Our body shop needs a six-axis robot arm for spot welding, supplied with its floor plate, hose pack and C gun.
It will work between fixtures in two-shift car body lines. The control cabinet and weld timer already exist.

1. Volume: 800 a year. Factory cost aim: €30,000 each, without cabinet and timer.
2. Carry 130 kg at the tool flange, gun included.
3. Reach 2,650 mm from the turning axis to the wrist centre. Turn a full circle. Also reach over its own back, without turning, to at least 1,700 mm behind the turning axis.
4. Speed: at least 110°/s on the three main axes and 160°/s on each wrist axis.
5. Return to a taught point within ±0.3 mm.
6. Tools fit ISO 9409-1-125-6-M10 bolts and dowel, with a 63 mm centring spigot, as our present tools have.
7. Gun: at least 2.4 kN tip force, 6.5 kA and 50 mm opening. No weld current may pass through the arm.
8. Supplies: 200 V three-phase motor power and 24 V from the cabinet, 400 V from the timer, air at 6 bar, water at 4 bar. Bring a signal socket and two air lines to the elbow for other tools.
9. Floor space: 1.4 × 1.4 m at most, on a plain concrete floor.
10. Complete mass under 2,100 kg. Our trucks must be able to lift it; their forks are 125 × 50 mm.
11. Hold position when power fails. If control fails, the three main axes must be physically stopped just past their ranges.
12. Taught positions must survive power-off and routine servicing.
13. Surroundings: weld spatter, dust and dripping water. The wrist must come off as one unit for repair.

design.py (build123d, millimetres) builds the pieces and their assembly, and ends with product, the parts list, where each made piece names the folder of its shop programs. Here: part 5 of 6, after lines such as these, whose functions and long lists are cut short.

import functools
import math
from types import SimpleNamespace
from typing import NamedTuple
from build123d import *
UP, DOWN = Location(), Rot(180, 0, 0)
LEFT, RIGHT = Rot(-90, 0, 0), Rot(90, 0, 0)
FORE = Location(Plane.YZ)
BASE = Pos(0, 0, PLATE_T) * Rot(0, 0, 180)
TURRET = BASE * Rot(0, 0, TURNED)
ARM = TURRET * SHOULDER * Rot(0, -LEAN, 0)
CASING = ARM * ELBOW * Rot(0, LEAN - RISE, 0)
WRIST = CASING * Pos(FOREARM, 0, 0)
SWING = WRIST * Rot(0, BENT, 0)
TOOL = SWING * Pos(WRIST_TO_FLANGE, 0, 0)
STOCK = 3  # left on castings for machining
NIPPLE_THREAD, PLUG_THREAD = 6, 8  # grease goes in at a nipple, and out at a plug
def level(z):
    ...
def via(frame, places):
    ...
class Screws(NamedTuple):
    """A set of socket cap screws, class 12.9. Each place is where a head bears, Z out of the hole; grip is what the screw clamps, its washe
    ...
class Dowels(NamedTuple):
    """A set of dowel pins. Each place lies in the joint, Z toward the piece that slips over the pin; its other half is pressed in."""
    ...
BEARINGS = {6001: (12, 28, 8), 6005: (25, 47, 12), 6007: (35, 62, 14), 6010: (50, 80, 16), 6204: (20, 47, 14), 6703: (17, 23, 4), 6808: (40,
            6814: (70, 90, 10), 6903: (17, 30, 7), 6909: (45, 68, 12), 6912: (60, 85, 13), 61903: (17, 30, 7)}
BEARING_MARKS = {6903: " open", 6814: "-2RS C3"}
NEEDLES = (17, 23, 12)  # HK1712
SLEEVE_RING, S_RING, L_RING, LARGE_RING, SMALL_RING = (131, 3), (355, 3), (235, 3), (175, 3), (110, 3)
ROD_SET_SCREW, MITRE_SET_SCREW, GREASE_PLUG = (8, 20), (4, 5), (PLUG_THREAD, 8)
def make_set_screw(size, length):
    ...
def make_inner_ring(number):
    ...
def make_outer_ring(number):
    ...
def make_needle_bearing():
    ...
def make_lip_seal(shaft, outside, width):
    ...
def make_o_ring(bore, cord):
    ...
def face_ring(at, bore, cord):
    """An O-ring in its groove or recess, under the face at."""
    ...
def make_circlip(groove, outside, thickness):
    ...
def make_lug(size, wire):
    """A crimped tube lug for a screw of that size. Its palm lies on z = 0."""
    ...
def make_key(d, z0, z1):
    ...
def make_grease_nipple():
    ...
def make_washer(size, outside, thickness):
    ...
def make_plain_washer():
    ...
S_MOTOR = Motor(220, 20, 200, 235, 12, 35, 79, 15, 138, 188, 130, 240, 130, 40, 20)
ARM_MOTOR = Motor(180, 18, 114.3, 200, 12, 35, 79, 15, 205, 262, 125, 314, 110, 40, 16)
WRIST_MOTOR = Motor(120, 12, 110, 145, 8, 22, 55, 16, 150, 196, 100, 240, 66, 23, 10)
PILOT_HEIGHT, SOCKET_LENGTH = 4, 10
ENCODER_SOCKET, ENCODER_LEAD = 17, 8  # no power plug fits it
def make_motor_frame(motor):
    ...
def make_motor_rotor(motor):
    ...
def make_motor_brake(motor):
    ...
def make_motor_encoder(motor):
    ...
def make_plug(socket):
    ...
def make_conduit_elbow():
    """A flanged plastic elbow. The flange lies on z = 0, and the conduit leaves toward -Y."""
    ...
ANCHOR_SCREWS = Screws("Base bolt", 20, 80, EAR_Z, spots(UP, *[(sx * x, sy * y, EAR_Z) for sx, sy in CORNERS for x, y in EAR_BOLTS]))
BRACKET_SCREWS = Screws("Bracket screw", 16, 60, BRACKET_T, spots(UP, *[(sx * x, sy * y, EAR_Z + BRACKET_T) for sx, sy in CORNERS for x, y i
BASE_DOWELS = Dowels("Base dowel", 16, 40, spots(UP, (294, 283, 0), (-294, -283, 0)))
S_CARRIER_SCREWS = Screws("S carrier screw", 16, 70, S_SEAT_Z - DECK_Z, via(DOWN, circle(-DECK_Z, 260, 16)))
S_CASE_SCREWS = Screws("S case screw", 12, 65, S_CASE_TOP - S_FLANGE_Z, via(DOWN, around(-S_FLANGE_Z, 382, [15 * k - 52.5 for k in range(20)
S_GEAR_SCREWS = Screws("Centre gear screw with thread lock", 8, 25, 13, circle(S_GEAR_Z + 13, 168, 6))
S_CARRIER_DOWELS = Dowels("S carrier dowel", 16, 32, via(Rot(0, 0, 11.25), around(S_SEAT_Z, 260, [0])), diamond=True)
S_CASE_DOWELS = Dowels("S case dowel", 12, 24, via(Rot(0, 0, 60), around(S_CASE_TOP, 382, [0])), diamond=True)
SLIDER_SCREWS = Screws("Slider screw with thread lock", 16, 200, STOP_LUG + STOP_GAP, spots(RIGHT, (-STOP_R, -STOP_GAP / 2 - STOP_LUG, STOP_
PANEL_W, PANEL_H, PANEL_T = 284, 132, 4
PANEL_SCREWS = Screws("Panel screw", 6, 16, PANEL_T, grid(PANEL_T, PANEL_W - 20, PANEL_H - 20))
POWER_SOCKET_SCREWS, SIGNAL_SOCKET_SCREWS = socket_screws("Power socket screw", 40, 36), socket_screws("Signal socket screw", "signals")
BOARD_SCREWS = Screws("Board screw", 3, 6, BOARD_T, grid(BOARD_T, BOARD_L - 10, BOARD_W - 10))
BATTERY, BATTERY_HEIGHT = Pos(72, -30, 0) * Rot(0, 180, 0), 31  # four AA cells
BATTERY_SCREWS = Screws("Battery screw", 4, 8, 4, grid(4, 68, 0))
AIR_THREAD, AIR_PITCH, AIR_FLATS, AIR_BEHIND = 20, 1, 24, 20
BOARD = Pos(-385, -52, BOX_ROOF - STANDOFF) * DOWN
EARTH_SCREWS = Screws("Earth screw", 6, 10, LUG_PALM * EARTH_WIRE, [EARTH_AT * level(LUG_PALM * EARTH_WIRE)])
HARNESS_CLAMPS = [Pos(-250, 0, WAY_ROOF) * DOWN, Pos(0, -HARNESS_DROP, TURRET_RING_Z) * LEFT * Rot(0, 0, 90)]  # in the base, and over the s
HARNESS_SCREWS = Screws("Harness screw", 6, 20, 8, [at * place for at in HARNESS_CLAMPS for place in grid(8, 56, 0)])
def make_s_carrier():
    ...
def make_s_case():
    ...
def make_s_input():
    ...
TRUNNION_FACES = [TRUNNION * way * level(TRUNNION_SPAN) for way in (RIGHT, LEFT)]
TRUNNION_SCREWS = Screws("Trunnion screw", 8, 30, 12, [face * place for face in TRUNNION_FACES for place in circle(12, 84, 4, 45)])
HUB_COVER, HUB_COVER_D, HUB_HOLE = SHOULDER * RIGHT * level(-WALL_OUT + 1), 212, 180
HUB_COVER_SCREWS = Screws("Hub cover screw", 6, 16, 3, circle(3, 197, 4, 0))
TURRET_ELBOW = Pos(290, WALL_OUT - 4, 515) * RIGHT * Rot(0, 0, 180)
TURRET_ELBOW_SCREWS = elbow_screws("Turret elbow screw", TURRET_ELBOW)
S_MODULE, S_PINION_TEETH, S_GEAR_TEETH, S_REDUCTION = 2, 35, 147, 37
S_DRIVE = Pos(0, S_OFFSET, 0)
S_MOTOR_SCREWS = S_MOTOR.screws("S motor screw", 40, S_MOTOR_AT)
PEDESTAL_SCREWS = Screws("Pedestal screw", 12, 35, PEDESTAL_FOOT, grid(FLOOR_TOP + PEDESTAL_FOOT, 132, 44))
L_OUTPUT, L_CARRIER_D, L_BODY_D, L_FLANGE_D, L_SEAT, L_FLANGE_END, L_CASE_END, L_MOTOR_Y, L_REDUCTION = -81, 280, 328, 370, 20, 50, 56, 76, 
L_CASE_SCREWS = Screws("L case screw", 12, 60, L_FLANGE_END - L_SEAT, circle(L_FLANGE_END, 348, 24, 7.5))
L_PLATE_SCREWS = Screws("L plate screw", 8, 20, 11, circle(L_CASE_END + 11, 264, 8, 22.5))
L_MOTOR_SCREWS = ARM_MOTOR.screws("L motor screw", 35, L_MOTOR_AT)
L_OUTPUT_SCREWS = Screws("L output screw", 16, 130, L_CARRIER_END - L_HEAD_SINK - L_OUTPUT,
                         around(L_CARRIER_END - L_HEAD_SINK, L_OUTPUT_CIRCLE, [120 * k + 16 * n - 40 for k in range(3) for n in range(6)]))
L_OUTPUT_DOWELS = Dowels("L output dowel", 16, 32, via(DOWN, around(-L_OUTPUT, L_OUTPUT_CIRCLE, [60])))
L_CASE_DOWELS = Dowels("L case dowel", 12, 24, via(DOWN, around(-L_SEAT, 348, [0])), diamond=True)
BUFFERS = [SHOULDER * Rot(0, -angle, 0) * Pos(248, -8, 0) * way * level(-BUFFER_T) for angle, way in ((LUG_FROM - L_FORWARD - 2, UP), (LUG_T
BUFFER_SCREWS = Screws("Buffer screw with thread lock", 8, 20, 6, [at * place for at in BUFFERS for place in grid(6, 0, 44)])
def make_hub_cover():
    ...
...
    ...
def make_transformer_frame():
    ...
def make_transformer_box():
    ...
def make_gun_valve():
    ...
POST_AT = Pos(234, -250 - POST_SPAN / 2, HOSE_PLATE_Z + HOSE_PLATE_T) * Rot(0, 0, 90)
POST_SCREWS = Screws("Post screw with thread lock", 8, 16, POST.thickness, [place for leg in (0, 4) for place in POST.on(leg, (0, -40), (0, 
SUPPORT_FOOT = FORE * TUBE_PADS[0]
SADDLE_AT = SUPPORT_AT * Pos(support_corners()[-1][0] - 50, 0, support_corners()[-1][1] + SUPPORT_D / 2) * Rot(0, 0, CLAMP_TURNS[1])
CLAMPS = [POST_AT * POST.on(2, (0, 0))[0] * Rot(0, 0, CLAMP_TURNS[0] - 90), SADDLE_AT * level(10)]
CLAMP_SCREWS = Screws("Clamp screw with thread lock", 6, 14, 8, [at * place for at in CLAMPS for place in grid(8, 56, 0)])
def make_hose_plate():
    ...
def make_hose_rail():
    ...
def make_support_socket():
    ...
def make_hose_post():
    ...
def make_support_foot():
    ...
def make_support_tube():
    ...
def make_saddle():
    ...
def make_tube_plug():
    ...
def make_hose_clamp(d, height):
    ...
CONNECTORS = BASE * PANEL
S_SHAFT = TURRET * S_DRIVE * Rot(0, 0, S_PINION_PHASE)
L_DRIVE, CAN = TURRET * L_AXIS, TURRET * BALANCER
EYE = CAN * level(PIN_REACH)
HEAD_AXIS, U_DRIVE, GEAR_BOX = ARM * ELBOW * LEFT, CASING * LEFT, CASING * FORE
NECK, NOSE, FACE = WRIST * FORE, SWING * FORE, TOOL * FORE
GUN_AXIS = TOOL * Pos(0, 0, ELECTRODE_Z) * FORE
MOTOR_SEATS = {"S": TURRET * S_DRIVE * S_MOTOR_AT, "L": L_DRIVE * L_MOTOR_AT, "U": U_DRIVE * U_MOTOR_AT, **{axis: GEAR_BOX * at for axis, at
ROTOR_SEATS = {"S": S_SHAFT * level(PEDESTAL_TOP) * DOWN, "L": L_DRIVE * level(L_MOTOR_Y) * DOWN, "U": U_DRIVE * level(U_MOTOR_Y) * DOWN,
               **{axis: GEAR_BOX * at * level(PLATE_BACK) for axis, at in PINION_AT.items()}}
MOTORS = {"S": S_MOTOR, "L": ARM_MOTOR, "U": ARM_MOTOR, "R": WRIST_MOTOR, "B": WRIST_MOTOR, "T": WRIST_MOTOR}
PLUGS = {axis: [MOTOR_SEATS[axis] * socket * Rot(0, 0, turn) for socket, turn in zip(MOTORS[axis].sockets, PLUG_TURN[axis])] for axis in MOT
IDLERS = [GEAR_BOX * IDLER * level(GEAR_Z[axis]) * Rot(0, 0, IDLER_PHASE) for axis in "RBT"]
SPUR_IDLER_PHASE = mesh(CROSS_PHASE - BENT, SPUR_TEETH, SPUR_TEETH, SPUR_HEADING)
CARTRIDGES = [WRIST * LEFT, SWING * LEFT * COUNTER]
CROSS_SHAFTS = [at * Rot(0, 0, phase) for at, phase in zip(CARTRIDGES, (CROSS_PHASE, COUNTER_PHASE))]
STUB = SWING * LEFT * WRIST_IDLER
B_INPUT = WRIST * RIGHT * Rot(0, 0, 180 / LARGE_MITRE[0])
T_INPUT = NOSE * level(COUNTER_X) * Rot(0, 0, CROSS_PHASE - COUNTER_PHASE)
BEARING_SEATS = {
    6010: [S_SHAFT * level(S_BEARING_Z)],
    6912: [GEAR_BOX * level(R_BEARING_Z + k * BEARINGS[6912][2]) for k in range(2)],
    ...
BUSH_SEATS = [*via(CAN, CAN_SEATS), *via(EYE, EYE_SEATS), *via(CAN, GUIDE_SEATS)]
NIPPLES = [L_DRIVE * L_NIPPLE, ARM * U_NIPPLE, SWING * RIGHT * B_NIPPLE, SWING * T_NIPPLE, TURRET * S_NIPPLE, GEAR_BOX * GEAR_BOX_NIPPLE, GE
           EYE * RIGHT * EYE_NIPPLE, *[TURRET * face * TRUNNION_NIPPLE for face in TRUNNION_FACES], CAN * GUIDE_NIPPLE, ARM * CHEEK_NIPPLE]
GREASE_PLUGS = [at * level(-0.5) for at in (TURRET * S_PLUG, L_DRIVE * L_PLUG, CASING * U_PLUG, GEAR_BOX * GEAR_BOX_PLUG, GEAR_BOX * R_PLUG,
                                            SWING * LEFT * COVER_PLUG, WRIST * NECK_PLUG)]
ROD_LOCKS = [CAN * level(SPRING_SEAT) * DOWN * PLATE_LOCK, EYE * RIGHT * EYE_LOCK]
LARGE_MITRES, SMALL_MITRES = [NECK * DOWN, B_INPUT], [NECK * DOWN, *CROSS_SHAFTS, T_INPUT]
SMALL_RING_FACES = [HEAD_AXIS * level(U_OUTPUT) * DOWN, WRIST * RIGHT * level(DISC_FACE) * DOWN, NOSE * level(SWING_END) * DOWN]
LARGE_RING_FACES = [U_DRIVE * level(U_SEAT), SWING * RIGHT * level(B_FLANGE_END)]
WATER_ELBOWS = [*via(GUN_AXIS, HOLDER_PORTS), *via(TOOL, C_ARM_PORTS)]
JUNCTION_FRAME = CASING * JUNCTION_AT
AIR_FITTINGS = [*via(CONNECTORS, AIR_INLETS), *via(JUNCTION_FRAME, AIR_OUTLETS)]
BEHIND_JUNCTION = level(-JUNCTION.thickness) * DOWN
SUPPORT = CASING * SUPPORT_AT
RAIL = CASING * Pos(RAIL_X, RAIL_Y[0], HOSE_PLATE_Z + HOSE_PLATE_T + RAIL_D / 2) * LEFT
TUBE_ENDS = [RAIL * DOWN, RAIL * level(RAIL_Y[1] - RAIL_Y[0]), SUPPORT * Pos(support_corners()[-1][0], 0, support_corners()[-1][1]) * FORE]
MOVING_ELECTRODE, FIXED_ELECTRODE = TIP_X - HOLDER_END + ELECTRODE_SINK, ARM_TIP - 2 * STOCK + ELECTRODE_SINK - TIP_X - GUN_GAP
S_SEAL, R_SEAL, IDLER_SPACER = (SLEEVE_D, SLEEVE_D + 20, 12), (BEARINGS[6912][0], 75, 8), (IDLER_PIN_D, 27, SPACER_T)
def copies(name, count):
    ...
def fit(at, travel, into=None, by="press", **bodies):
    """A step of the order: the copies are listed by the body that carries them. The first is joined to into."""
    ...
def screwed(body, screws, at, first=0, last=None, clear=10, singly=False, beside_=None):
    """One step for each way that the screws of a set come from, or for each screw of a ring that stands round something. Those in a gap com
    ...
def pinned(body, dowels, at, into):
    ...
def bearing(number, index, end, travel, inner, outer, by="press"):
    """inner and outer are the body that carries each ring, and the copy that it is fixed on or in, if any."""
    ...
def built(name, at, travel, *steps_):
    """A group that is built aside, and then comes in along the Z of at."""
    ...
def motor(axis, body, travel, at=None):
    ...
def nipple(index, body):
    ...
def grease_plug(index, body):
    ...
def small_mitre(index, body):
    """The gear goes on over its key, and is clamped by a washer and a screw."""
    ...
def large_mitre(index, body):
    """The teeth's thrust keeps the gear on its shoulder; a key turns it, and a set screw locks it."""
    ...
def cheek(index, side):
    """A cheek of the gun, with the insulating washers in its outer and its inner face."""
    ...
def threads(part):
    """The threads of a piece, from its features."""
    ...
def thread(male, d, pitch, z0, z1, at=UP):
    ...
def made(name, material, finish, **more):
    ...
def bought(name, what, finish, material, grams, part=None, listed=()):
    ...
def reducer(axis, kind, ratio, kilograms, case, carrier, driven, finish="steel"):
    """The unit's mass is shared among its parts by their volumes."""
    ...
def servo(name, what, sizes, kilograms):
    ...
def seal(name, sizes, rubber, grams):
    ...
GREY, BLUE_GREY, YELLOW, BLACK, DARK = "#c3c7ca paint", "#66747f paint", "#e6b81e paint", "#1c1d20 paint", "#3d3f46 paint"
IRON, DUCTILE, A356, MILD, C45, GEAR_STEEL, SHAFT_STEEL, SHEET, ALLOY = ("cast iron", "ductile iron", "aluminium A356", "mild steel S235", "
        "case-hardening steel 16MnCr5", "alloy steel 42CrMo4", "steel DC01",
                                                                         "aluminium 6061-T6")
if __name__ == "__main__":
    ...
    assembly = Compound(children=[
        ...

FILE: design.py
        MOTOR_SEATS["S"] * make_motor_encoder(S_MOTOR),  # S motor encoder-1
        ROTOR_SEATS["S"] * make_motor_rotor(S_MOTOR),  # S motor rotor-1
        *S_MOTOR_SCREWS.at(TURRET * S_DRIVE),  # S motor screw
        *[MOTOR_SEATS[axis] * make_motor_frame(ARM_MOTOR) for axis in "LU"],  # Arm motor frame
        *[MOTOR_SEATS[axis] * make_motor_brake(ARM_MOTOR) for axis in "LU"],  # Arm motor brake
        *[MOTOR_SEATS[axis] * make_motor_encoder(ARM_MOTOR) for axis in "LU"],  # Arm motor encoder
        *[ROTOR_SEATS[axis] * make_motor_rotor(ARM_MOTOR) for axis in "LU"],  # Arm motor rotor
        *[PLUGS[axis][0] * make_plug(ARM_MOTOR.socket) for axis in "SLU"],  # Large plug
        *[PLUGS[axis][1] * make_plug(ENCODER_SOCKET) for axis in MOTORS],  # Encoder plug
        L_DRIVE * make_l_case(),  # L reducer case-1
        ARM * LEFT * make_l_carrier(),  # L reducer carrier-1
        L_DRIVE * make_l_input(),  # L reducer input-1
        *L_CASE_SCREWS.at(L_DRIVE),  # L case screw
        *L_CASE_DOWELS.at(L_DRIVE),  # L case dowel
        L_DRIVE * make_l_motor_plate(),  # L motor plate-1
        L_DRIVE * level(L_CASE_END - 6) * make_o_ring(*L_RING),  # L O-ring-1
        *[face_ring(MOTOR_SEATS[axis] * DOWN, *ARM_MOTOR.ring) for axis in "LU"],  # Arm motor O-ring
        *[face_ring(MOTOR_SEATS[axis] * DOWN, *WRIST_MOTOR.ring) for axis in "RBT"],  # Wrist motor O-ring
        *[face_ring(at, *SMALL_RING) for at in SMALL_RING_FACES],  # Small O-ring
        *[face_ring(at, *LARGE_RING) for at in LARGE_RING_FACES],  # Large O-ring
        *L_PLATE_SCREWS.at(L_DRIVE),  # L plate screw
        *L_MOTOR_SCREWS.at(L_DRIVE),  # L motor screw
        *[at * make_grease_nipple() for at in NIPPLES],  # Grease nipple
        *[at * make_set_screw(*GREASE_PLUG) for at in GREASE_PLUGS],  # Grease plug
        TURRET * HUB_COVER * make_hub_cover(),  # Hub cover-1
        *HUB_COVER_SCREWS.at(TURRET * HUB_COVER),  # Hub cover screw
        *[TURRET * at * make_buffer() for at in BUFFERS],  # Buffer
        *BUFFER_SCREWS.at(TURRET),  # Buffer screw with thread lock
        *[at * make_conduit_elbow() for at in (TURRET * TURRET_ELBOW, CASING * CASING_ELBOW)],  # Conduit elbow
        *TURRET_ELBOW_SCREWS.at(TURRET),  # Turret elbow screw
        CAN * make_can(),  # Balancer can-1
        CAN * make_can_lid(),  # Can lid-1
        CAN * make_rod_guide(),  # Rod guide-1
        CAN * level(GUIDE_END) * DOWN * make_lip_seal(*WIPER),  # Rod seal-1
        *LID_SCREWS.at(CAN),  # Lid screw
        *[at * make_bush() for at in BUSH_SEATS],  # Bush
        *[TURRET * at * make_trunnion_pin() for at in TRUNNION_FACES],  # Trunnion pin
        *TRUNNION_SCREWS.at(TURRET),  # Trunnion screw
        CAN * level(SPRING_SEAT + SPRING_RISE["outer"]) * make_spring("outer"),  # Outer spring-1
        CAN * level(SPRING_SEAT + SPRING_RISE["middle"]) * make_spring("middle"),  # Middle spring-1
        CAN * level(SPRING_SEAT + SPRING_RISE["inner"]) * make_spring("inner"),  # Inner spring-1
        CAN * level(SPRING_SEAT) * DOWN * make_spring_plate(),  # Spring plate-1
        CAN * level(SPRING_SEAT + PLATE_BOSS) * make_balancer_rod(),  # Balancer rod-1
        EYE * RIGHT * make_rod_eye(),  # Rod eye-1
        *[at * make_set_screw(*ROD_SET_SCREW) for at in ROD_LOCKS],  # Rod set screw with thread lock
        ARM * PIN_SEAT * make_crank_pin(),  # Crank pin-1
        *PIN_SCREWS.at(ARM * PIN_SEAT),  # Pin screw
        ARM * make_lower_arm(),  # Lower arm-1
        *L_OUTPUT_SCREWS.at(ARM * LEFT),  # L output screw
        *L_OUTPUT_DOWELS.at(ARM * LEFT),  # L output dowel
        ARM * GUARD_AT * make_conduit_guard(),  # Conduit guard-1
        *GUARD_SCREWS.at(ARM * GUARD_AT),  # Guard screw
        HEAD_AXIS * make_u_carrier(),  # U reducer carrier-1
        U_DRIVE * make_u_case(),  # U reducer case-1
        U_DRIVE * make_u_input(),  # U reducer input-1
        *U_OUTPUT_SCREWS.at(HEAD_AXIS),  # U output screw
        *U_OUTPUT_DOWELS.at(HEAD_AXIS),  # U output dowel
        CASING * make_casing(),  # Elbow casing-1
        *U_CASE_SCREWS.at(U_DRIVE),  # U case screw
        *[U_DRIVE * seat * make_plain_washer() for seat in U_CASE_SCREWS.seats],  # U case washer
        *U_CASE_DOWELS.at(U_DRIVE),  # U case dowel
        *[CASING * at * make_buffer() for at in U_BUFFERS],  # Elbow buffer
        *U_BUFFER_SCREWS.at(CASING),  # Elbow buffer screw with thread lock
        *U_MOTOR_SCREWS.at(U_DRIVE),  # U motor screw
        *CASING_ELBOW_SCREWS.at(CASING),  # Casing elbow screw
        GEAR_BOX * make_motor_plate(),  # Motor plate-1
        *PLATE_DOWELS.at(GEAR_BOX),  # Plate dowel
        *MOTOR_PLATE_SCREWS.at(GEAR_BOX),  # Motor plate screw
        *[MOTOR_SEATS[axis] * make_motor_frame(WRIST_MOTOR) for axis in "RBT"],  # Wrist motor frame
        *[MOTOR_SEATS[axis] * make_motor_brake(WRIST_MOTOR) for axis in "RBT"],  # Wrist motor brake
        *[MOTOR_SEATS[axis] * make_motor_encoder(WRIST_MOTOR) for axis in "RBT"],  # Wrist motor encoder
        *[ROTOR_SEATS[axis] * make_motor_rotor(WRIST_MOTOR) for axis in "RBT"],  # Wrist motor rotor
        *[PLUGS[axis][0] * make_plug(WRIST_MOTOR.socket) for axis in "RBT"],  # Small plug
        *WRIST_MOTOR_SCREWS.at(GEAR_BOX),  # Wrist motor screw

        GEAR_BOX * PINION_AT["R"] * make_wrist_pinion("R"),  # R pinion-1
        GEAR_BOX * PINION_AT["B"] * make_wrist_pinion("B"),  # B pinion-1
        GEAR_BOX * PINION_AT["T"] * make_wrist_pinion("T"),  # T pinion-1
        *[GEAR_BOX * at * level(PINION_END) * make_washer(*PINION_WASHER) for at in PINION_AT.values()],  # Pinion washer
        *PINION_SCREWS.at(GEAR_BOX),  # Pinion screw with thread lock
        GEAR_BOX * IDLER * make_idler_pin(),  # Idler pin-1
        *[GEAR_BOX * IDLER * level(z) * make_spacer(*IDLER_SPACER) for z in (*(GEAR_Z[axis] + GEAR_W for axis in "RBT"), CASING_BACK)],  # Idler spacer
        *[at * make_idler() for at in IDLERS],  # Idler
        GEAR_BOX * make_r_gear(),  # R gear-1
        GEAR_BOX * make_b_gear(),  # B gear-1
        GEAR_BOX * make_t_gear(),  # T gear-1
        GEAR_BOX * make_seal_plate(),  # Seal plate-1
        GEAR_BOX * level(SEAL_PLATE_Z + 10) * DOWN * make_lip_seal(*R_SEAL),  # R seal-1
        *SEAL_PLATE_SCREWS.at(GEAR_BOX),  # Seal plate screw
        GEAR_BOX * FRONT_COVER * make_front_cover(),  # Front cover-1
        *FRONT_COVER_SCREWS.at(GEAR_BOX * FRONT_COVER),  # Front cover screw
        JUNCTION_FRAME * make_junction_cover(),  # Junction cover-1
        *JUNCTION_SCREWS.at(JUNCTION_FRAME),  # Junction screw
        JUNCTION_FRAME * USER_SOCKET * make_user_socket(),  # User socket-1
        JUNCTION_FRAME * USER_SOCKET * BEHIND_JUNCTION * make_nut(USER_SOCKET_THREAD, 34, 5),  # Socket nut-1
        *[at * level(-wall_) * DOWN * make_nut(AIR_THREAD, AIR_FLATS, 5) for at, wall_ in zip(AIR_FITTINGS, (PANEL_T, PANEL_T, JUNCTION.thickness, JUNCTION.thickness))],  # Fitting nut
        GEAR_BOX * make_drive_shaft("R"),  # R shaft-1
        GEAR_BOX * make_drive_shaft("B"),  # B shaft-1
        GEAR_BOX * make_drive_shaft("T"),  # T shaft-1
        GEAR_BOX * make_forearm(),  # Forearm-1
        *ROOT_SCREWS.at(GEAR_BOX),  # Forearm screw
        *[GEAR_BOX * seat * make_plain_washer() for seat in ROOT_SCREWS.seats],  # Forearm washer
        *ROOT_DOWELS.at(GEAR_BOX),  # Forearm dowel
        GEAR_BOX * make_r_case(),  # R reducer case-1
        GEAR_BOX * make_r_carrier(),  # R reducer carrier-1
        GEAR_BOX * make_r_input(),  # R reducer input-1
        *R_CASE_SCREWS.at(GEAR_BOX),  # R case screw
        *R_CASE_DOWELS.at(GEAR_BOX),  # R case dowel
        GEAR_BOX * make_roll_flange(),  # Roll flange-1
        *R_OUTPUT_SCREWS.at(GEAR_BOX),  # R output screw
        *R_OUTPUT_DOWELS.at(GEAR_BOX),  # R output dowel
        *WRIST_DOWELS.at(NECK),  # Wrist dowel
        WRIST * make_wrist_body(),  # Wrist body-1
        *WRIST_SCREWS.at(NECK),  # Wrist screw
        *[WRIST * at * make_b_stop() for at in B_STOPS],  # Bend stop
        *B_STOP_SCREWS.at(WRIST),  # Stop screw with thread lock
        *[WRIST * at * make_sight_cap() for at in SIGHT_CAPS],  # Sight cap
        NECK * make_b_sleeve(),  # B sleeve-1
        NECK * make_splined_hub(),  # Splined hub-1
        *HUB_SCREWS.at(NECK),  # Hub screw with thread lock
        NECK * make_retainer(),  # Bearing retainer-1
        *RETAINER_SCREWS.at(NECK),  # Retainer screw
        NECK * make_coupling(),  # Spline coupling-1
        NECK * make_t_input_shaft(),  # T input shaft-1
        *[at * make_mitre_gear(*LARGE_MITRE) for at in LARGE_MITRES],  # Large mitre gear
        *[at * MITRE_LOCK * make_set_screw(*MITRE_SET_SCREW) for at in LARGE_MITRES],  # Mitre set screw with thread lock
        *[at * make_mitre_gear(*SMALL_MITRE) for at in SMALL_MITRES],  # Small mitre gear
        *[at * MITRE_WASHER_AT * make_washer(*MITRE_WASHER) for at in SMALL_MITRES],  # Mitre washer
        *[screw for at in SMALL_MITRES for screw in MITRE_SCREWS.at(at)],  # Mitre screw with thread lock
        NECK * make_thrust_spacer(),  # Thrust spacer-1
        NECK * level(NEEDLES_Z) * make_needle_bearing(),  # Needle bearing-1
        NECK * level(T_SEAL_Z) * make_lip_seal(*T_SEAL),  # T seal-1
        NECK * level(NECK_SEAL_Z) * make_lip_seal(*NECK_SEAL),  # Neck seal-1
        SWING * LEFT * level(B_SEAL_Z) * make_lip_seal(*B_SEAL),  # B seal-1
        NECK * level(CIRCLIP_Z) * make_circlip(*CIRCLIP),  # Circlip-1
        NECK * DOWN * make_key(*LARGE_KEY),  # Sleeve key-1
        *[at * make_key(*SMALL_KEY) for at in (NECK * DOWN, *CROSS_SHAFTS)],  # Mitre key
        *[at * make_cartridge() for at in CARTRIDGES],  # Bearing cartridge
        *CROSS_SCREWS.at(CARTRIDGES[0]),  # Cross cartridge screw
        *COUNTER_SCREWS.at(CARTRIDGES[1]),  # Counter cartridge screw
        *[at * make_ring_spacer() for at in CARTRIDGES],  # Ring spacer
        *[at * make_cross_shaft() for at in CROSS_SHAFTS],  # Cross shaft
        *[at * make_key(*SPUR_KEY) for at in CROSS_SHAFTS],  # Spur key
        *[at * make_spur_gear() for at in CROSS_SHAFTS],  # Spur gear
        *[at * make_washer(*SPUR_WASHER) for at in (CROSS_SHAFTS[0] * level(SPUR_END), CROSS_SHAFTS[1] * level(SPUR_END), STUB * level(SPUR_END - 2))],  # Spur washer
        *[screw for at in CROSS_SHAFTS for screw in SPUR_SCREWS.at(at)],  # Spur screw with thread lock
        STUB * make_idler_stub(),  # Idler stub-1
        STUB * Rot(0, 0, SPUR_IDLER_PHASE) * make_spur_idler(),  # Spur idler-1
        *STUB_SCREWS.at(STUB),  # Stub screw with thread lock
        SWING * make_swing_housing(),  # Swing housing-1
        SWING * LEFT * make_gear_cover(),  # Gear cover-1
        *GEAR_COVER_SCREWS.at(SWING * LEFT),  # Gear cover screw
        WRIST * RIGHT * make_b_carrier(),  # B reducer carrier-1
        SWING * RIGHT * make_b_case(),  # B reducer case-1
        B_INPUT * make_b_input(),  # B reducer input-1
        *B_CARRIER_SCREWS.at(WRIST * RIGHT),  # B carrier screw
        *B_CASE_SCREWS.at(SWING * RIGHT),  # B case screw
        SWING * RIGHT * make_b_cover(),  # B cover-1
        *B_COVER_SCREWS.at(SWING * RIGHT),  # B cover screw
        NOSE * make_t_case(),  # T reducer case-1
        NOSE * make_t_carrier(),  # T reducer carrier-1
        T_INPUT * make_t_input(),  # T reducer input-1
        *T_CASE_SCREWS.at(NOSE),  # T case screw
        *[SWING * at * make_zero_tab() for at in ZERO_TABS],  # Zero tab
        *TAB_SCREWS.at(SWING),  # Tab screw
        *T_OUTPUT_DOWELS.at(NOSE),  # T output dowel
        NOSE * make_tool_flange(),  # Tool flange-1
        *FLANGE_SCREWS.at(NOSE),  # Flange screw
        *[at * make_inner_ring(6010) for at in BEARING_SEATS[6010]],  # Inner ring 6010
        *[at * make_outer_ring(6010) for at in BEARING_SEATS[6010]],  # Outer ring 6010
        *[at * make_inner_ring(6912) for at in BEARING_SEATS[6912]],  # Inner ring 6912
        *[at * make_outer_ring(6912) for at in BEARING_SEATS[6912]],  # Outer ring 6912
        *[at * make_inner_ring(6808) for at in BEARING_SEATS[6808]],  # Inner ring 6808
        *[at * make_outer_ring(6808) for at in BEARING_SEATS[6808]],  # Outer ring 6808
        *[at * make_inner_ring(6005) for at in BEARING_SEATS[6005]],  # Inner ring 6005
        *[at * make_outer_ring(6005) for at in BEARING_SEATS[6005]],  # Outer ring 6005
        *[at * make_inner_ring(6204) for at in BEARING_SEATS[6204]],  # Inner ring 6204
        *[at * make_outer_ring(6204) for at in BEARING_SEATS[6204]],  # Outer ring 6204
        *[at * make_inner_ring(6909) for at in BEARING_SEATS[6909]],  # Inner ring 6909
        *[at * make_outer_ring(6909) for at in BEARING_SEATS[6909]],  # Outer ring 6909
        *[at * make_inner_ring(6007) for at in BEARING_SEATS[6007]],  # Inner ring 6007
        *[at * make_outer_ring(6007) for at in BEARING_SEATS[6007]],  # Outer ring 6007
        *[at * make_inner_ring(6703) for at in BEARING_SEATS[6703]],  # Inner ring 6703
        *[at * make_outer_ring(6703) for at in BEARING_SEATS[6703]],  # Outer ring 6703
        *[at * make_inner_ring(61903) for at in BEARING_SEATS[61903]],  # Inner ring 61903
        *[at * make_outer_ring(61903) for at in BEARING_SEATS[61903]],  # Outer ring 61903
        *[at * make_inner_ring(6903) for at in BEARING_SEATS[6903]],  # Inner ring 6903
        *[at * make_outer_ring(6903) for at in BEARING_SEATS[6903]],  # Outer ring 6903
        *[at * make_inner_ring(6814) for at in BEARING_SEATS[6814]],  # Inner ring 6814
        *[at * make_outer_ring(6814) for at in BEARING_SEATS[6814]],  # Outer ring 6814
        *[at * make_inner_ring(6001) for at in BEARING_SEATS[6001]],  # Inner ring 6001
        *[at * make_outer_ring(6001) for at in BEARING_SEATS[6001]],  # Outer ring 6001
        *FLANGE_DOWELS.at(NOSE),  # Flange dowel
        FACE * make_gun_adapter(),  # Gun adapter-1
        *ADAPTER_SCREWS.at(FACE),  # Adapter screw
        FACE * make_gun_plate(),  # Gun plate-1
        *GUN_PLATE_SCREWS.at(FACE),  # Gun plate screw
        *GUN_PLATE_DOWELS.at(FACE),  # Gun plate dowel
        *CHEEK_DOWELS.at(TOOL),  # Cheek dowel
        *[TOOL * at * make_gun_cheek() for at in GUN_CHEEKS],  # Gun cheek
        *GUN_CHEEK_SCREWS.at(TOOL),  # Cheek screw
        TOOL * make_gun_cylinder(),  # Gun cylinder-1
        GUN_AXIS * make_gun_piston(),  # Gun piston-1
        *[TOOL * at * make_insulator() for at in INSULATORS],  # Insulating washer
        *CYLINDER_SCREWS.at(TOOL),  # Cylinder screw
        GUN_AXIS * level(ROD_END) * make_nut(*ROD_NUT),  # Rod nut-1
        GUN_AXIS * HOLDER_LUG * make_lug(ROD_NUT[0], JUMPER_D),  # Holder lug-1
        TOOL * POLE_LUG * make_lug(TERMINAL_SCREWS.size, JUMPER_D),  # Jumper lug-1
        TOOL * BAR_AT * make_bus_bar(),  # Bus bar-1
        *BAR_SCREWS.at(TOOL),  # Bar screw
        *TERMINAL_SCREWS.at(TOOL),  # Terminal screw
        *[at * make_water_elbow() for at in WATER_ELBOWS],  # Water elbow
        GUN_AXIS * make_electrode_holder(),  # Electrode holder-1
        GUN_AXIS * level(TIP_X) * Rot(0, 0, 90) * make_electrode(MOVING_ELECTRODE, CHAMBER),  # Moving electrode-1
        GUN_AXIS * level(TIP_X + GUN_GAP) * DOWN * Rot(0, 0, 90) * make_electrode(FIXED_ELECTRODE, CHAMBER + STOCK),  # Fixed electrode-1
        TOOL * make_c_arm(),  # C arm-1
        TOOL * C_ARM_SEAT * make_taper_socket(),  # Taper socket-1
        *C_ARM_DOWELS.at(TOOL),  # C arm dowel
        *[TOOL * at * make_insulating_plate() for at in INSULATING_PLATES],  # Insulating plate
        *C_ARM_SCREWS.at(TOOL),  # C arm screw
        TOOL * make_transformer_frame(),  # Transformer frame-1
        TOOL * make_transformer_coil(),  # Transformer coil-1
        TOOL * make_transformer_box(),  # Transformer box-1
        *GUN_SIDE_SCREWS.at(TOOL),  # Gun side screw
        TOOL * make_gun_valve(),  # Gun valve-1
        *VALVE_SCREWS.at(TOOL),  # Valve screw
        CASING * make_hose_plate(),  # Hose plate-1
        *HOSE_PLATE_SCREWS.at(CASING),  # Hose plate screw
        RAIL * make_hose_rail(),  # Hose rail-1
        CASING * POST_AT * make_hose_post(),  # Hose post-1
        *POST_SCREWS.at(CASING * POST_AT),  # Post screw with thread lock
        CASING * SUPPORT_FOOT * make_support_foot(),  # Support foot-1
        *SUPPORT_SCREWS.at(GEAR_BOX),  # Support screw
        SUPPORT * make_support_socket(),  # Support socket-1
        SUPPORT * make_support_tube(),  # Support tube-1
        CASING * SADDLE_AT * make_saddle(),  # Saddle-1
        *[at * make_tube_plug() for at in TUBE_ENDS],  # Tube plug
        *[at * make_hose_clamp(HOSE_D, CLAMP_HEIGHT) for at in (*via(CASING, CLAMPS), TOOL * GUN_CLAMP)],  # Hose clamp
        *CLAMP_SCREWS.at(CASING),  # Clamp screw with thread lock
        *GUN_CLAMP_SCREWS.at(TOOL),  # Gun clamp screw with thread lock
    ])

    springs = [f"{which.title()} spring" for which in SPRINGS]
    order = [
        # base
        fit(BASE, 50, base="Floor plate-1"),
        *[fit(BASE, 60, "Floor plate-1", "weld", base=name) for name in copies("Bracket pad", 4)],
        *pinned("base", BASE_DOWELS, BASE, "Floor plate-1"),
        *built("S axis", BASE, 100,
               fit(TURRET, 10, turret="Turret-1"),
               fit(TURRET * HARNESS_CLAMPS[1], 420, turret="Harness clamp-2"),
               *screwed("turret", HARNESS_SCREWS, TURRET, 2, 4),
               fit(TURRET * DOWN, 70, "Turret-1", turret="S seal-1"),
               nipple(5, "turret"), grease_plug(1, "turret"),
               *built("S reducer", TURRET * DOWN, 60,
                      fit(BASE, 10, base="S reducer carrier-1", turret="S reducer case-1", S_input="S reducer input-1"),
                      fit(BASE, 40, turret="S O-ring-1"),
                      *pinned("turret", S_CASE_DOWELS, TURRET, "S reducer case-1"),
                      fit(BASE, 40, S_input="Centre gear-1"),
                      *screwed("S_input", S_GEAR_SCREWS, TURRET)),
               *screwed("turret", S_CASE_SCREWS, TURRET, clear=50),
               *built("base", BASE * DOWN, 200,
                      fit(BASE, 10, base="Base-1"),
                      fit(BASE * DOWN, 200, base=["Earth lug-1", "Harness clamp-1"]),
                      *screwed("base", EARTH_SCREWS, BASE),
                      *screwed("base", HARNESS_SCREWS, BASE, 0, 2),
                      fit(BASE * DOWN, 200, base=copies("Standoff", 4)),
                      fit(BASE * DOWN, 200, base="Battery board-1"),
                      *screwed("base", BOARD_SCREWS, BASE * BOARD),
                      fit(BASE, 80, slider="Stop slider-1"),
                      *screwed("base", SLIDER_SCREWS, BASE),
                      *pinned("base", S_CARRIER_DOWELS, BASE, "Base-1"),
                      fit(BASE, 120, "Base-1", base="Cable sleeve-1"),
                      fit(BASE, 180, base="Sleeve O-ring-1")),
               *screwed("base", S_CARRIER_SCREWS, BASE, clear=100)),
        *screwed("base", ANCHOR_SCREWS, BASE, singly=True),
        *[fit(BASE, 40, base=name) for name in copies("Left fork bracket", 2) + copies("Right fork bracket", 2)],
        *screwed("base", BRACKET_SCREWS, BASE, singly=True),
        *built("panel", CONNECTORS, 160,
               fit(CONNECTORS, 10, base="Connector panel-1"),
               fit(CONNECTORS, 40, base=["Base socket-1", "Wrist socket-1", "Signal socket-1", *copies("Air fitting", 2)]),
               *screwed("base", POWER_SOCKET_SCREWS, CONNECTORS),
               *screwed("base", SIGNAL_SOCKET_SCREWS, CONNECTORS),
               fit(CONNECTORS * DOWN, 40, base=["Battery pack-1", *copies("Fitting nut", 2)]),
               *screwed("base", BATTERY_SCREWS, CONNECTORS * BATTERY)),
        *screwed("base", PANEL_SCREWS, CONNECTORS),
        *[fit(TURRET * at, 60, turret=name) for at, name in zip(BUFFERS, copies("Buffer", 2))],
        *screwed("turret", BUFFER_SCREWS, TURRET),
        # Lower arm and balancer. The springs are squeezed in a press until the eye is on the rod; from then on they are shut in
        *built("arm", TURRET, 700,
               fit(ARM, 10, lower_arm="Lower arm-1"),
               nipple(12, "lower_arm"),
               *built("balancer", CAN * DOWN, 300,
                      fit(CAN, 10, rod="Spring plate-1"),
                      fit(CAN, 70, rod="Balancer rod-1"),
                      fit(ROD_LOCKS[0], 120, rod="Rod set screw with thread lock-1"),
                      *[fit(CAN, 550, can=name + "-1") for name in springs],
                      *built("lid", CAN, 320,
                             fit(CAN, 10, can="Can lid-1"),
                             fit(CAN, 70, "Can lid-1", can="Rod guide-1"),
                             *[fit(BUSH_SEATS[k], 40, "Rod guide-1", can=f"Bush-{k + 1}") for k in (4, 5)],
                             fit(CAN, 20, "Rod guide-1", can="Rod seal-1"),
                             nipple(11, "can")),
                      *built("eye", CAN, 50,
                             fit(CAN, 10, rod="Rod eye-1"),
                             nipple(8, "rod"),
                             *[fit(BUSH_SEATS[k], 30, "Rod eye-1", rod=f"Bush-{k + 1}") for k in (2, 3)]),
                      fit(ROD_LOCKS[1], 30, rod="Rod set screw with thread lock-2"),
                      *built("can", CAN * DOWN, 320,
                             fit(CAN, 10, can="Balancer can-1"),
                             *[fit(BUSH_SEATS[k], 30, "Balancer can-1", can=f"Bush-{k + 1}") for k in (0, 1)]),
                      *screwed("can", LID_SCREWS, CAN, singly=True)),
               fit(ARM * PIN_SEAT, 270, lower_arm="Crank pin-1"),
               *screwed("lower_arm", PIN_SCREWS, ARM * PIN_SEAT)),
        *built("L reducer", L_DRIVE, 400,
               fit(L_DRIVE, 10, turret="L reducer case-1", lower_arm="L reducer carrier-1", L_rotor="L reducer input-1"),
               *pinned("turret", L_CASE_DOWELS, L_DRIVE, "L reducer case-1"),
               *pinned("lower_arm", L_OUTPUT_DOWELS, ARM * LEFT, "L reducer carrier-1")),
        *screwed("turret", L_CASE_SCREWS, L_DRIVE),
        *screwed("lower_arm", L_OUTPUT_SCREWS, ARM * LEFT, clear=40, singly=True),
        *[fit(TURRET * at, 80, turret=name) for at, name in zip(TRUNNION_FACES, copies("Trunnion pin", 2))],
        *screwed("turret", TRUNNION_SCREWS, TURRET),
        nipple(9, "turret"), nipple(10, "turret"),
        *built("motor plate", L_DRIVE, 260,
               fit(L_DRIVE, 10, turret="L motor plate-1"),
               fit(L_DRIVE * DOWN, 20, turret="L O-ring-1"),
               nipple(1, "turret"), grease_plug(2, "turret")),
        *screwed("turret", L_PLATE_SCREWS, L_DRIVE),
        fit(L_DRIVE, 60, turret="Arm motor O-ring-1"),
        motor("L", "turret", 320),
        *screwed("turret", L_MOTOR_SCREWS, L_DRIVE),
        *built("S drive", TURRET, [(0, 0, 42), (0, 400, 0)],
               fit(S_SHAFT, 10, turret="Pedestal-1"),
               *built("S pinion", S_SHAFT * DOWN, 200,
                      fit(S_SHAFT, 10, S_rotor="S pinion-1"),
                      bearing(6010, 1, UP, 190, ("S_rotor", "S pinion-1"), ("turret",)))),
        *screwed("turret", PEDESTAL_SCREWS, TURRET * S_DRIVE, clear=175, singly=True),
        motor("S", "turret", [(0, 0, 66), (0, 45, 18), (0, 400, 0)], TURRET),
        fit(TURRET, [(0, 0, 50), (38, 0, 0), (0, 300, 0)], turret="S motor screw-1"),  # its head goes in under the drum, which the driver passes
        *screwed("turret", S_MOTOR_SCREWS, TURRET * S_DRIVE, 1, singly=True),
        fit(TURRET * HUB_COVER, 40, turret=["Hub cover-1", "Conduit elbow-1"]),
        *screwed("turret", HUB_COVER_SCREWS, TURRET * HUB_COVER),
        *screwed("turret", TURRET_ELBOW_SCREWS, TURRET, clear=2, singly=True),
        fit(ARM * GUARD_AT, 40, lower_arm=["Conduit guard-1", "Grease nipple-2"]),

        *screwed("lower_arm", GUARD_SCREWS, ARM * GUARD_AT),
        # elbow
        *built("U reducer", HEAD_AXIS, 150,
               fit(HEAD_AXIS, 10, lower_arm="U reducer carrier-1", casing="U reducer case-1", U_rotor="U reducer input-1"),
               *pinned("lower_arm", U_OUTPUT_DOWELS, HEAD_AXIS, "U reducer carrier-1"),
               *pinned("casing", U_CASE_DOWELS, U_DRIVE, "U reducer case-1"),
               fit(SMALL_RING_FACES[0], 20, lower_arm="Small O-ring-1"),
               fit(LARGE_RING_FACES[0], 40, casing="Large O-ring-1")),
        *screwed("lower_arm", U_OUTPUT_SCREWS, HEAD_AXIS),
        *built("elbow", U_DRIVE, 560,
               fit(CASING, 10, casing="Elbow casing-1"),
               nipple(6, "casing"), grease_plug(3, "casing"), grease_plug(4, "casing"),
               *[fit(CASING * at, 30, casing=name) for at, name in zip(U_BUFFERS, copies("Elbow buffer", 2))],
               *screwed("casing", U_BUFFER_SCREWS, CASING),
               *pinned("casing", ROOT_DOWELS, GEAR_BOX, "Elbow casing-1"),
               fit(CASING * CASING_ELBOW, 40, casing="Conduit elbow-2"),
               *screwed("casing", CASING_ELBOW_SCREWS, CASING, clear=2, singly=True),
               *[bearing(6912, k, UP, 110, ("R_shaft", "R gear-1"), ("casing",)) for k in (1, 2)],
               fit(GEAR_BOX * DOWN, 160, R_shaft="R gear-1"),
               *built("seal", GEAR_BOX, 80,
                      fit(GEAR_BOX, 10, casing="Seal plate-1"),
                      fit(GEAR_BOX, 20, "Seal plate-1", casing="R seal-1")),
               *screwed("casing", SEAL_PLATE_SCREWS, GEAR_BOX),
               *built("B gear", GEAR_BOX * DOWN, 100,
                      fit(GEAR_BOX, 10, B_shaft="B gear-1"),
                      bearing(6808, 1, UP, 20, ("B_shaft", "B gear-1"), ("R_shaft",))),
               fit(GEAR_BOX * DOWN, 100, "Elbow casing-1", casing="Idler pin-1"),
               *[step for k, axis in enumerate("RBT", 1) for step in (
                   fit(GEAR_BOX * DOWN, 100, casing=f"Idler spacer-{k}"),
                   *built(axis + " idler", GEAR_BOX * DOWN, 100,
                          fit(GEAR_BOX, 10, **{axis + "_idler": f"Idler-{k}"}),
                          bearing(6204, k, DOWN, 20, ("casing",), (axis + "_idler", f"Idler-{k}"))))],
               fit(GEAR_BOX * DOWN, 40, casing="Idler spacer-4"),
               *pinned("casing", PLATE_DOWELS, GEAR_BOX, "Elbow casing-1"),
               *built("gear box plate", GEAR_BOX * DOWN, 50,
                      fit(GEAR_BOX, 10, casing="Motor plate-1"),
                      *built("T gear", GEAR_BOX, 30,
                             fit(GEAR_BOX, 10, T_shaft="T gear-1"),
                             bearing(6005, 1, DOWN, 20, ("T_shaft", "T gear-1"), ("casing",)))),
               *screwed("casing", MOTOR_PLATE_SCREWS, GEAR_BOX)),
        *screwed("casing", U_CASE_SCREWS, U_DRIVE, clear=75, singly=True),
        *[step for k, axis in enumerate("RBT", 1) for step in built(
            axis + " drive", GEAR_BOX * DOWN, 420,
            motor(axis, "casing", 10),
            fit(GEAR_BOX, 70, casing=f"Wrist motor O-ring-{k}"),
            fit(GEAR_BOX, 60, **{axis + "_rotor": axis + " pinion-1"}),
            fit(GEAR_BOX, 30, **{axis + "_rotor": f"Pinion washer-{k}"}),
            *screwed(axis + "_rotor", PINION_SCREWS, GEAR_BOX, k - 1, k))],
        *screwed("casing", WRIST_MOTOR_SCREWS, GEAR_BOX),
        fit(U_DRIVE, 60, casing="Arm motor O-ring-2"),
        motor("U", "casing", 480),
        *screwed("casing", U_MOTOR_SCREWS, U_DRIVE),
        fit(GEAR_BOX, 60, casing="Front cover-1"),
        *screwed("casing", FRONT_COVER_SCREWS, GEAR_BOX * FRONT_COVER),
        *[fit(PLUGS[axis][0], SOCKET_LENGTH + 2, **{"turret" if axis in "SL" else "casing": f"Large plug-{k}"}) for k, axis in enumerate("SLU", 1)],
        *[fit(CASING, [off, (-180, 0, 0)], casing=f"Small plug-{k}") for k, off in ((1, (0, 12, 0)), (3, (0, -12, 0)), (2, (0, 0, 14)))],
        *[fit(PLUGS[axis][1], SOCKET_LENGTH + 2, **{"turret" if axis in "SL" else "casing": f"Encoder plug-{k}"}) for k, axis in enumerate(MOTORS, 1)],
        *built("junction", JUNCTION_FRAME, 80,
               fit(JUNCTION_FRAME, 10, casing="Junction cover-1"),
               fit(JUNCTION_FRAME, 30, casing=["User socket-1", "Air fitting-3", "Air fitting-4"]),
               fit(JUNCTION_FRAME * DOWN, 50, casing=["Socket nut-1", "Fitting nut-3", "Fitting nut-4"])),
        *screwed("casing", JUNCTION_SCREWS, JUNCTION_FRAME),
        # forearm
        *built("T shaft", GEAR_BOX, 200,
               fit(GEAR_BOX, 10, T_shaft="T shaft-1"),
               *[bearing(6703, k, UP, 620, ("T_shaft", "T shaft-1"), ("B_shaft",), "glue") for k in (1, 2)]),
        fit(GEAR_BOX, 900, B_shaft="B shaft-1"),
        fit(GEAR_BOX, 850, R_shaft="R shaft-1"),
        fit(GEAR_BOX, 780, casing="Forearm-1"),
        *screwed("casing", ROOT_SCREWS, GEAR_BOX, singly=True),
        *pinned("casing", R_CASE_DOWELS, GEAR_BOX, "Forearm-1"),
        fit(GEAR_BOX, 180, casing="R reducer case-1", wrist="R reducer carrier-1", R_shaft="R reducer input-1"),
        *screwed("casing", R_CASE_SCREWS, GEAR_BOX),
        nipple(7, "casing"), grease_plug(5, "casing"),
        *pinned("wrist", R_OUTPUT_DOWELS, GEAR_BOX, "R reducer carrier-1"),
        fit(GEAR_BOX, 100, wrist="Roll flange-1"),
        *screwed("wrist", R_OUTPUT_SCREWS, GEAR_BOX),
        *pinned("wrist", WRIST_DOWELS, NECK, "Roll flange-1"),
        # wrist
        *built("wrist", NECK, 80,
               fit(WRIST, 10, wrist="Wrist body-1"),
               *built("sleeve", NECK * DOWN, 220,
                      fit(NECK, 10, B_shaft="B sleeve-1"),
                      bearing(6909, 1, UP, 170, ("B_shaft", "B sleeve-1"), ("wrist",)),
                      fit(NECK, 160, "B sleeve-1", "snap", B_shaft="Circlip-1"),
                      bearing(6007, 1, UP, 80, ("B_shaft", "B sleeve-1"), ("wrist",)),
                      fit(NECK * FORE, 40, B_shaft="Sleeve key-1"),
                      fit(NECK, 30, "B sleeve-1", B_shaft="T seal-1"),
                      fit(NECK, 30, "B sleeve-1", B_shaft="Needle bearing-1"),
                      *built("T input", NECK * DOWN, 200,
                             fit(NECK, 10, T_shaft="T input shaft-1"),
                             bearing(61903, 1, DOWN, 50, ("T_shaft", "T input shaft-1"), ("B_shaft",)),
                             fit(NECK * DOWN, 40, T_shaft="Spline coupling-1")),
                      fit(NECK * DOWN, 90, B_shaft="Thrust spacer-1"),
                      fit(NECK * FORE, 40, T_shaft="Mitre key-1"),
                      *large_mitre(1, "B_shaft"),
                      *small_mitre(1, "T_shaft"),
                      fit(NECK * DOWN, 30, B_shaft="Splined hub-1"),
                      *screwed("B_shaft", HUB_SCREWS, NECK)),
               *built("retainer", NECK * DOWN, 40,
                      fit(NECK, 10, wrist="Bearing retainer-1"),
                      fit(NECK, 20, "Bearing retainer-1", wrist="Neck seal-1")),
               grease_plug(7, "wrist"),
               *screwed("wrist", RETAINER_SCREWS, NECK),
               *[fit(WRIST * at, 50, wrist=name) for at, name in zip(B_STOPS, copies("Bend stop", 2))],
               *screwed("wrist", B_STOP_SCREWS, WRIST),
               *[fit(WRIST, 60, "Wrist body-1", wrist=name) for name in copies("Sight cap", 2)],
               *built("swing", SWING, [(0, 3, 0), (220, 0, 0)],
                      fit(NOSE, 10, swing="Swing housing-1"),
                      nipple(4, "swing"),
                      fit(SWING * ZERO_TABS[0], 20, swing="Zero tab-1"),
                      *screwed("swing", TAB_SCREWS, SWING, 0, 2),
                      *screwed("swing", B_CASE_SCREWS, SWING * RIGHT, 0, 3)),  # the neck covers these three
               *built("B reducer", WRIST * RIGHT, 110,
                      fit(B_INPUT, 10, wrist="B reducer carrier-1", swing="B reducer case-1", B_input="B reducer input-1"),
                      fit(SMALL_RING_FACES[1], 40, wrist="Small O-ring-2"),
                      fit(LARGE_RING_FACES[1], 20, swing="Large O-ring-2"),
                      *large_mitre(2, "B_input")),
               *screwed("wrist", B_CARRIER_SCREWS, WRIST * RIGHT, 0, 3, 2, True),
               *reversed(screwed("wrist", B_CARRIER_SCREWS, WRIST * RIGHT, 3, 8, 2, True, SWING)),
               *screwed("wrist", B_CARRIER_SCREWS, WRIST * RIGHT, 8, None, 2, True),
               *screwed("swing", B_CASE_SCREWS, SWING * RIGHT, 3, clear=2, singly=True),
               fit(WRIST * RIGHT, 30, swing="B cover-1"),
               *screwed("swing", B_COVER_SCREWS, SWING * RIGHT),
               nipple(3, "swing"),
               *[step for k, (at, housing, shaft, screws) in enumerate(zip(CROSS_SHAFTS, ("wrist", "swing"), ("cross_shaft", "counter_shaft"),
                       (CROSS_SCREWS, COUNTER_SCREWS)), 1) for step in (
                   *built(f"cartridge {k}", at, 90,
                          fit(at, 10, **{housing: f"Bearing cartridge-{k}"}),
                          bearing(6903, 2 * k - 1, DOWN, 20, (shaft,), (housing, f"Bearing cartridge-{k}")),
                          fit(at, 40, **{shaft: f"Ring spacer-{k}"}),
                          bearing(6903, 2 * k, UP, 20, (shaft,), (housing, f"Bearing cartridge-{k}")),
                          fit(at * DOWN, 70, **{shaft: f"Cross shaft-{k}"}),
                          fit(at * FORE, 50, **{shaft: [f"Mitre key-{k + 1}", f"Spur key-{k}"]}),
                          *small_mitre(k + 1, shaft)),
                   *screwed(housing, screws, CARTRIDGES[k - 1]),
                   fit(at, 30, **{shaft: f"Spur gear-{k}"}),
                   fit(at, 20, **{shaft: f"Spur washer-{k}"}),
                   fit(at, 30, **{shaft: f"Spur screw with thread lock-{k}"}))],
               fit(SWING * LEFT, 60, "Swing housing-1", swing="B seal-1"),
               bearing(6814, 1, UP, 50, ("wrist", "Bearing cartridge-1"), ("swing", "Swing housing-1")),
               fit(STUB, 40, swing="Idler stub-1"),
               *built("spur idler", STUB, 30,
                      fit(STUB, 10, spur_idler="Spur idler-1"),
                      bearing(6001, 1, UP, 20, ("swing",), ("spur_idler", "Spur idler-1"))),
               fit(STUB, 20, swing="Spur washer-3"),
               *screwed("swing", STUB_SCREWS, STUB),
               fit(STUB, 40, swing="Gear cover-1"),
               *screwed("swing", GEAR_COVER_SCREWS, SWING * LEFT),
               grease_plug(6, "swing"),
               *built("T reducer", NOSE, 60,
                      fit(NOSE, 10, swing="T reducer case-1", tool="T reducer carrier-1", T_input="T reducer input-1"),
                      fit(SMALL_RING_FACES[2], 40, swing="Small O-ring-3"),
                      *small_mitre(4, "T_input")),
               *screwed("swing", T_CASE_SCREWS, NOSE),
               fit(SWING * ZERO_TABS[1], 20, swing="Zero tab-2"),
               *screwed("swing", TAB_SCREWS, SWING, 2, 4),
               *pinned("tool", T_OUTPUT_DOWELS, NOSE, "T reducer carrier-1"),
               fit(NOSE, 20, tool="Tool flange-1"),
               *screwed("tool", FLANGE_SCREWS, NOSE)),
        *screwed("wrist", WRIST_SCREWS, NECK, singly=True),
        # gun
        *pinned("tool", FLANGE_DOWELS, NOSE, "Tool flange-1"),
        fit(FACE, 30, tool="Gun adapter-1"),
        *screwed("tool", ADAPTER_SCREWS, FACE, clear=110),
        *pinned("tool", GUN_PLATE_DOWELS, FACE, "Gun adapter-1"),
        fit(FACE, 30, tool="Gun plate-1"),
        *screwed("tool", GUN_PLATE_SCREWS, FACE, clear=20),
        *pinned("tool", CHEEK_DOWELS, TOOL, "Gun plate-1"),
        fit(FACE, 40, tool="Hose clamp-3"),
        *screwed("tool", GUN_CLAMP_SCREWS, TOOL),
        *built("gun", FACE, 40,
               fit(FACE, 10, tool="Gun cylinder-1", piston="Gun piston-1"),
               *[fit(FACE, 60, piston=name) for name in ("Rod nut-1", "Holder lug-1", "Electrode holder-1")],
               fit(FACE, 60, "Electrode holder-1", piston="Moving electrode-1"),
               *[fit(WATER_ELBOWS[k], 20, piston=f"Water elbow-{k + 1}") for k in (0, 1)],
               *cheek(2, RIGHT),
               *screwed("tool", CYLINDER_SCREWS, TOOL, 4, 8),
               *built("C arm", TOOL * LEFT, 140,
                      fit(FACE, 10, tool="C arm-1"),
                      fit(FACE * DOWN, 60, "C arm-1", tool="Taper socket-1"),
                      fit(FACE * DOWN, 60, "Taper socket-1", tool="Fixed electrode-1"),
                      *[fit(WATER_ELBOWS[k], 20, tool=f"Water elbow-{k + 1}") for k in (2, 3)],
                      *pinned("tool", C_ARM_DOWELS, TOOL, "C arm-1"),
                      *[fit(TOOL * side, 20, tool=name) for side, name in zip((LEFT, RIGHT), copies("Insulating plate", 2))]),
               *screwed("tool", C_ARM_SCREWS, TOOL, 4, 8),
               *built("transformer", TOOL, 60,
                      fit(TOOL, 10, tool=["Transformer frame-1", "Transformer coil-1", "Transformer box-1"]),
                      fit(FACE, 20, tool="Jumper lug-1"),
                      *screwed("tool", TERMINAL_SCREWS, TOOL)),
               *screwed("tool", GUN_SIDE_SCREWS, TOOL, 2, 4),
               *cheek(1, LEFT),
               *[step for screws, count in ((CYLINDER_SCREWS, 4), (C_ARM_SCREWS, 4), (GUN_SIDE_SCREWS, 2)) for step in screwed("tool", screws, TOOL, 0, count)],
               fit(TOOL * RIGHT, 40, tool="Bus bar-1"),
               *screwed("tool", BAR_SCREWS, TOOL)),
        *screwed("tool", GUN_CHEEK_SCREWS, TOOL, singly=True),
        fit(TOOL * DOWN, 80, tool="Gun valve-1"),
        *screwed("tool", VALVE_SCREWS, TOOL),
        # hose supports
        *built("hose plate", CASING, 60,
               fit(CASING, 10, casing="Hose plate-1"),
               fit(CASING, 20, "Hose plate-1", "weld", casing="Hose rail-1"),
               *[fit(TUBE_ENDS[k], 30, "Hose rail-1", casing=f"Tube plug-{k + 1}") for k in (0, 1)]),
        *screwed("casing", HOSE_PLATE_SCREWS, CASING),
        fit(CASING, 60, casing="Hose post-1"),
        *screwed("casing", POST_SCREWS, CASING * POST_AT),
        *built("support", CASING, 60,
               fit(CASING, 10, casing="Support foot-1"),
               fit(CASING, 20, "Support foot-1", "weld", casing="Support socket-1"),
               fit(CASING, 160, "Support socket-1", "weld", casing="Support tube-1"),
               fit(CASING, 20, "Support tube-1", "weld", casing="Saddle-1"),
               fit(TUBE_ENDS[2], 30, "Support tube-1", casing="Tube plug-3")),
        *screwed("casing", SUPPORT_SCREWS, GEAR_BOX),
        fit(CASING, 40, casing=copies("Hose clamp", 2)),
        *screwed("casing", CLAMP_SCREWS, CASING),
    ]

    screw_sets = [screws for screws in list(globals().values()) if isinstance(screws, Screws) and screws is not CARTRIDGE_SCREWS]
    dowel_sets = [dowels for dowels in list(globals().values()) if isinstance(dowels, Dowels) and not (dowels.over or dowels.diamond)]
    transformer, cylinder = "welding transformer 45 kVA, 400 V to 6 V, water-cooled, with thermal switch", f"pneumatic cylinder, bore 80, stroke {GUN_STROKE + GUN_WEAR}, 6 bar, with guided rod"
    bearing_grams = {6001: 22, 6005: 80, 6007: 155, 6010: 260, 6204: 106, 6703: 4, 6808: 33, 6814: 135, 6903: 18, 6909: 130, 6912: 190, 61903: 18}

    rings = {"Sleeve": SLEEVE_RING, "S": S_RING, "L": L_RING, "Large": LARGE_RING, "Small": SMALL_RING, "Arm motor": ARM_MOTOR.ring, "Wrist motor": WRIST_MOTOR.ring}
    set_screws = {"Rod set screw with thread lock": ROD_SET_SCREW, "Mitre set screw with thread lock": MITRE_SET_SCREW, "Grease plug": GREASE_PLUG}

    KILOGRAMS = {"robot": 1300, "floor plate": 385, "fork brackets": 80, "gun": 75, "hose supports": 15}

    product = {
        "name": "Six-axis spot welding robot, 130 kg",
        "yearly": 800,
        "pieces": {
            **made("Floor plate", MILD, DARK), **made("Bracket pad", MILD, DARK), **made("Base", IRON, BLUE_GREY),
            **made("Left fork bracket", DUCTILE, YELLOW), **made("Right fork bracket", DUCTILE, YELLOW),
            **made("Connector panel", MILD, BLUE_GREY), **made("Battery board", "FR4", "green"), **made("Cable sleeve", MILD, "steel"),
            **made("Centre gear", GEAR_STEEL, "steel"), **made("S pinion", GEAR_STEEL, "steel"), **made("Pedestal", A356, GREY),
            **made("Stop slider", C45, "zinc steel"), **made("Turret", DUCTILE, GREY), **made("Hub cover", SHEET, GREY), **made("L motor plate", IRON, GREY),
            **made("Balancer can", IRON, GREY), **made("Can lid", IRON, GREY), **made("Bush", "phosphor bronze", "bronze"), **made("Trunnion pin", C45, "zinc steel"),
            **{k: v for name in springs for k, v in made(name, "spring steel", "blackened steel").items()},
            **made("Spring plate", IRON, "steel", threads=threads(make_spring_plate())),
            **made("Balancer rod", SHAFT_STEEL, "steel", threads=threads(make_balancer_rod())),
            **made("Rod eye", C45, GREY, threads=threads(make_rod_eye())), **made("Crank pin", SHAFT_STEEL, "steel"),
            **made("Rod guide", C45, GREY), **made("Lower arm", DUCTILE, GREY), **made("Conduit guard", SHEET, GREY),
            **made("Elbow casing", A356, GREY), **made("Motor plate", ALLOY, GREY), **made("Front cover", SHEET, GREY), **made("Junction cover", SHEET, GREY),
            **{k: v for name in ("R pinion", "B pinion", "T pinion", "Idler", "R gear", "B gear", "T gear", "Spur gear", "Spur idler", "T input shaft")
               for k, v in made(name, GEAR_STEEL, "steel").items()},
            **{k: v for name in ("R shaft", "B shaft", "T shaft", "B sleeve", "Splined hub", "Spline coupling", "Cross shaft")
               for k, v in made(name, SHAFT_STEEL, "steel").items()},
            **{k: v for name in ("Idler pin", "Idler spacer", "Idler stub", "Bearing retainer", "Bearing cartridge", "Ring spacer", "Thrust spacer")
               for k, v in made(name, C45, "steel").items()},
            **made("Pinion washer", MILD, "steel"), **made("Spur washer", MILD, "steel"), **made("Mitre washer", MILD, "steel"), **made("Seal plate", ALLOY, "aluminium"),
            **made("Zero tab", SHEET, GREY),
            **made("Forearm", A356, GREY), **made("Roll flange", C45, GREY),
            **made("Wrist body", DUCTILE, GREY), **made("Bend stop", C45, GREY), **made("Swing housing", DUCTILE, GREY), **made("Gear cover", A356, GREY),
            **made("B cover", ALLOY, GREY),
            **made("Tool flange", C45, "#c9a23a zinc steel"),
            **made("Gun adapter", ALLOY, "aluminium"), **made("Gun plate", ALLOY, "aluminium"), **made("Gun cheek", ALLOY, "aluminium"),
            **{k: v for name in ("Electrode holder", "Taper socket", "Bus bar") for k, v in made(name, "copper", "copper").items()},
            **made("C arm", "copper", "#6b4f45 paint"), **made("Insulating plate", "phenolic laminate", "brown plastic"),
            **made("Hose plate", MILD, "zinc steel"), **made("Hose rail", MILD, "zinc steel"), **made("Hose post", MILD, BLACK),
            **{k: v for name in ("Support foot", "Support socket", "Support tube", "Saddle") for k, v in made(name, MILD, BLACK).items()},
            **servo("S motor", "AC servo motor 5.5 kW 200 V, 35 N m (88 peak), 4000 rpm at most, 24 V brake, absolute encoder", S_MOTOR, 38),
            **servo("Arm motor", "AC servo motor 4.5 kW 200 V, 28.4 N m (71 peak), 4000 rpm at most, 24 V brake, absolute encoder", ARM_MOTOR, 30),
            **servo("Wrist motor", "AC servo motor 1.3 kW 200 V, 8.3 N m (23 peak), 4000 rpm at most, 24 V brake, absolute encoder", WRIST_MOTOR, 11),
            **reducer("S", "hollow cycloidal", S_REDUCTION, 78, make_s_case(), make_s_carrier(), make_s_input(), GREY),
            **reducer("L", "cycloidal", L_REDUCTION, 66, make_l_case(), make_l_carrier(), make_l_input(), GREY),
            **reducer("U", "cycloidal", U_REDUCTION, 44, make_u_case(), make_u_carrier(), make_u_input()),
            **reducer("R", "hollow cycloidal", R_REDUCTION, 9, make_r_case(), make_r_carrier(), make_r_input(), GREY),
            **reducer("B", "cycloidal", B_REDUCTION, 12, make_b_case(), make_b_carrier(), make_b_input(), GREY),
            **reducer("T", "cycloidal", T_REDUCTION, 7.5, make_t_case(), make_t_carrier(), make_t_input(), GREY),
            **{k: v for number, grams in bearing_grams.items() for ring, share in (("Inner", 0.4), ("Outer", 0.6))
               for k, v in bought(f"{ring} ring {number}", "ball bearing {}{}, {} x {} x {}".format(number, BEARING_MARKS.get(number, "-2RS"), *BEARINGS[number]),
                                  "steel", "steel", round(share * grams, 1)).items()},
            **bought("Large mitre gear", "hardened mitre gear, module 2, 28 teeth, bore 32 with keyway", "steel", "steel", 170, make_mitre_gear(*LARGE_MITRE)),
            **bought("Needle bearing", "drawn cup needle bearing HK1712, {} x {} x {}".format(*NEEDLES), "steel", "steel", 12),
            **bought("Small mitre gear", "hardened mitre gear, module 2, 20 teeth, bore 14 with keyway", "steel", "steel", 70),
            **bought("Sleeve key", "parallel key DIN 6885 B 4 x 4 x 12", "steel", "steel", 1.5),
            **bought("Mitre key", "parallel key DIN 6885 B 5 x 5 x 14", "steel", "steel", 2.7),
            **bought("Spur key", "parallel key DIN 6885 B 5 x 5 x 12", "steel", "steel", 2.4),
            **seal("S seal", S_SEAL, "NBR", 70), **seal("Rod seal", WIPER, "NBR", 18), **seal("R seal", R_SEAL, "FKM", 18),
            **seal("Neck seal", NECK_SEAL, "FKM", 7), **seal("T seal", T_SEAL, "FKM", 1), **seal("B seal", B_SEAL, "NBR", 22),
            **{name + " O-ring": {"bought": "ORING {}x{}".format(*size)} for name, size in rings.items()},
            **{name: {"bought": "ISO4026 M{}x{}".format(*size)} for name, size in set_screws.items()},
            "Circlip": {**bought("Circlip", "circlip DIN 471, 45 x 1.75", "blackened steel", "spring steel", 8)["Circlip"], "flexible": True},
            **{k: v for name in ("Buffer", "Elbow buffer") for k, v in bought(name, "rubber buffer 44 x 72 x 20 on a steel plate", "black rubber", "rubber NR", 150).items()},
            "U case washer": {"bought": "ISO7089 M12"}, "Forearm washer": {"bought": "ISO7089 M12"},
            **bought("Sight cap", "sealing cap 22 x 7, NBR on steel", GREY, "rubber NBR", 5),
            **bought("Grease nipple", "grease nipple DIN 71412 A M6", "zinc steel", "steel", 4, listed=[thread(True, NIPPLE_THREAD, 1, 0, -6)]),
            **bought("Air fitting", "push-in bulkhead union M20 x 1 for 10 mm tube", "nickel", "brass", 60, listed=[thread(True, AIR_THREAD, AIR_PITCH, 0, -AIR_BEHIND)]),
            **bought("Fitting nut", "lock nut M20 x 1", "nickel", "brass", 8, listed=[thread(False, AIR_THREAD, AIR_PITCH, 0, 5)]),
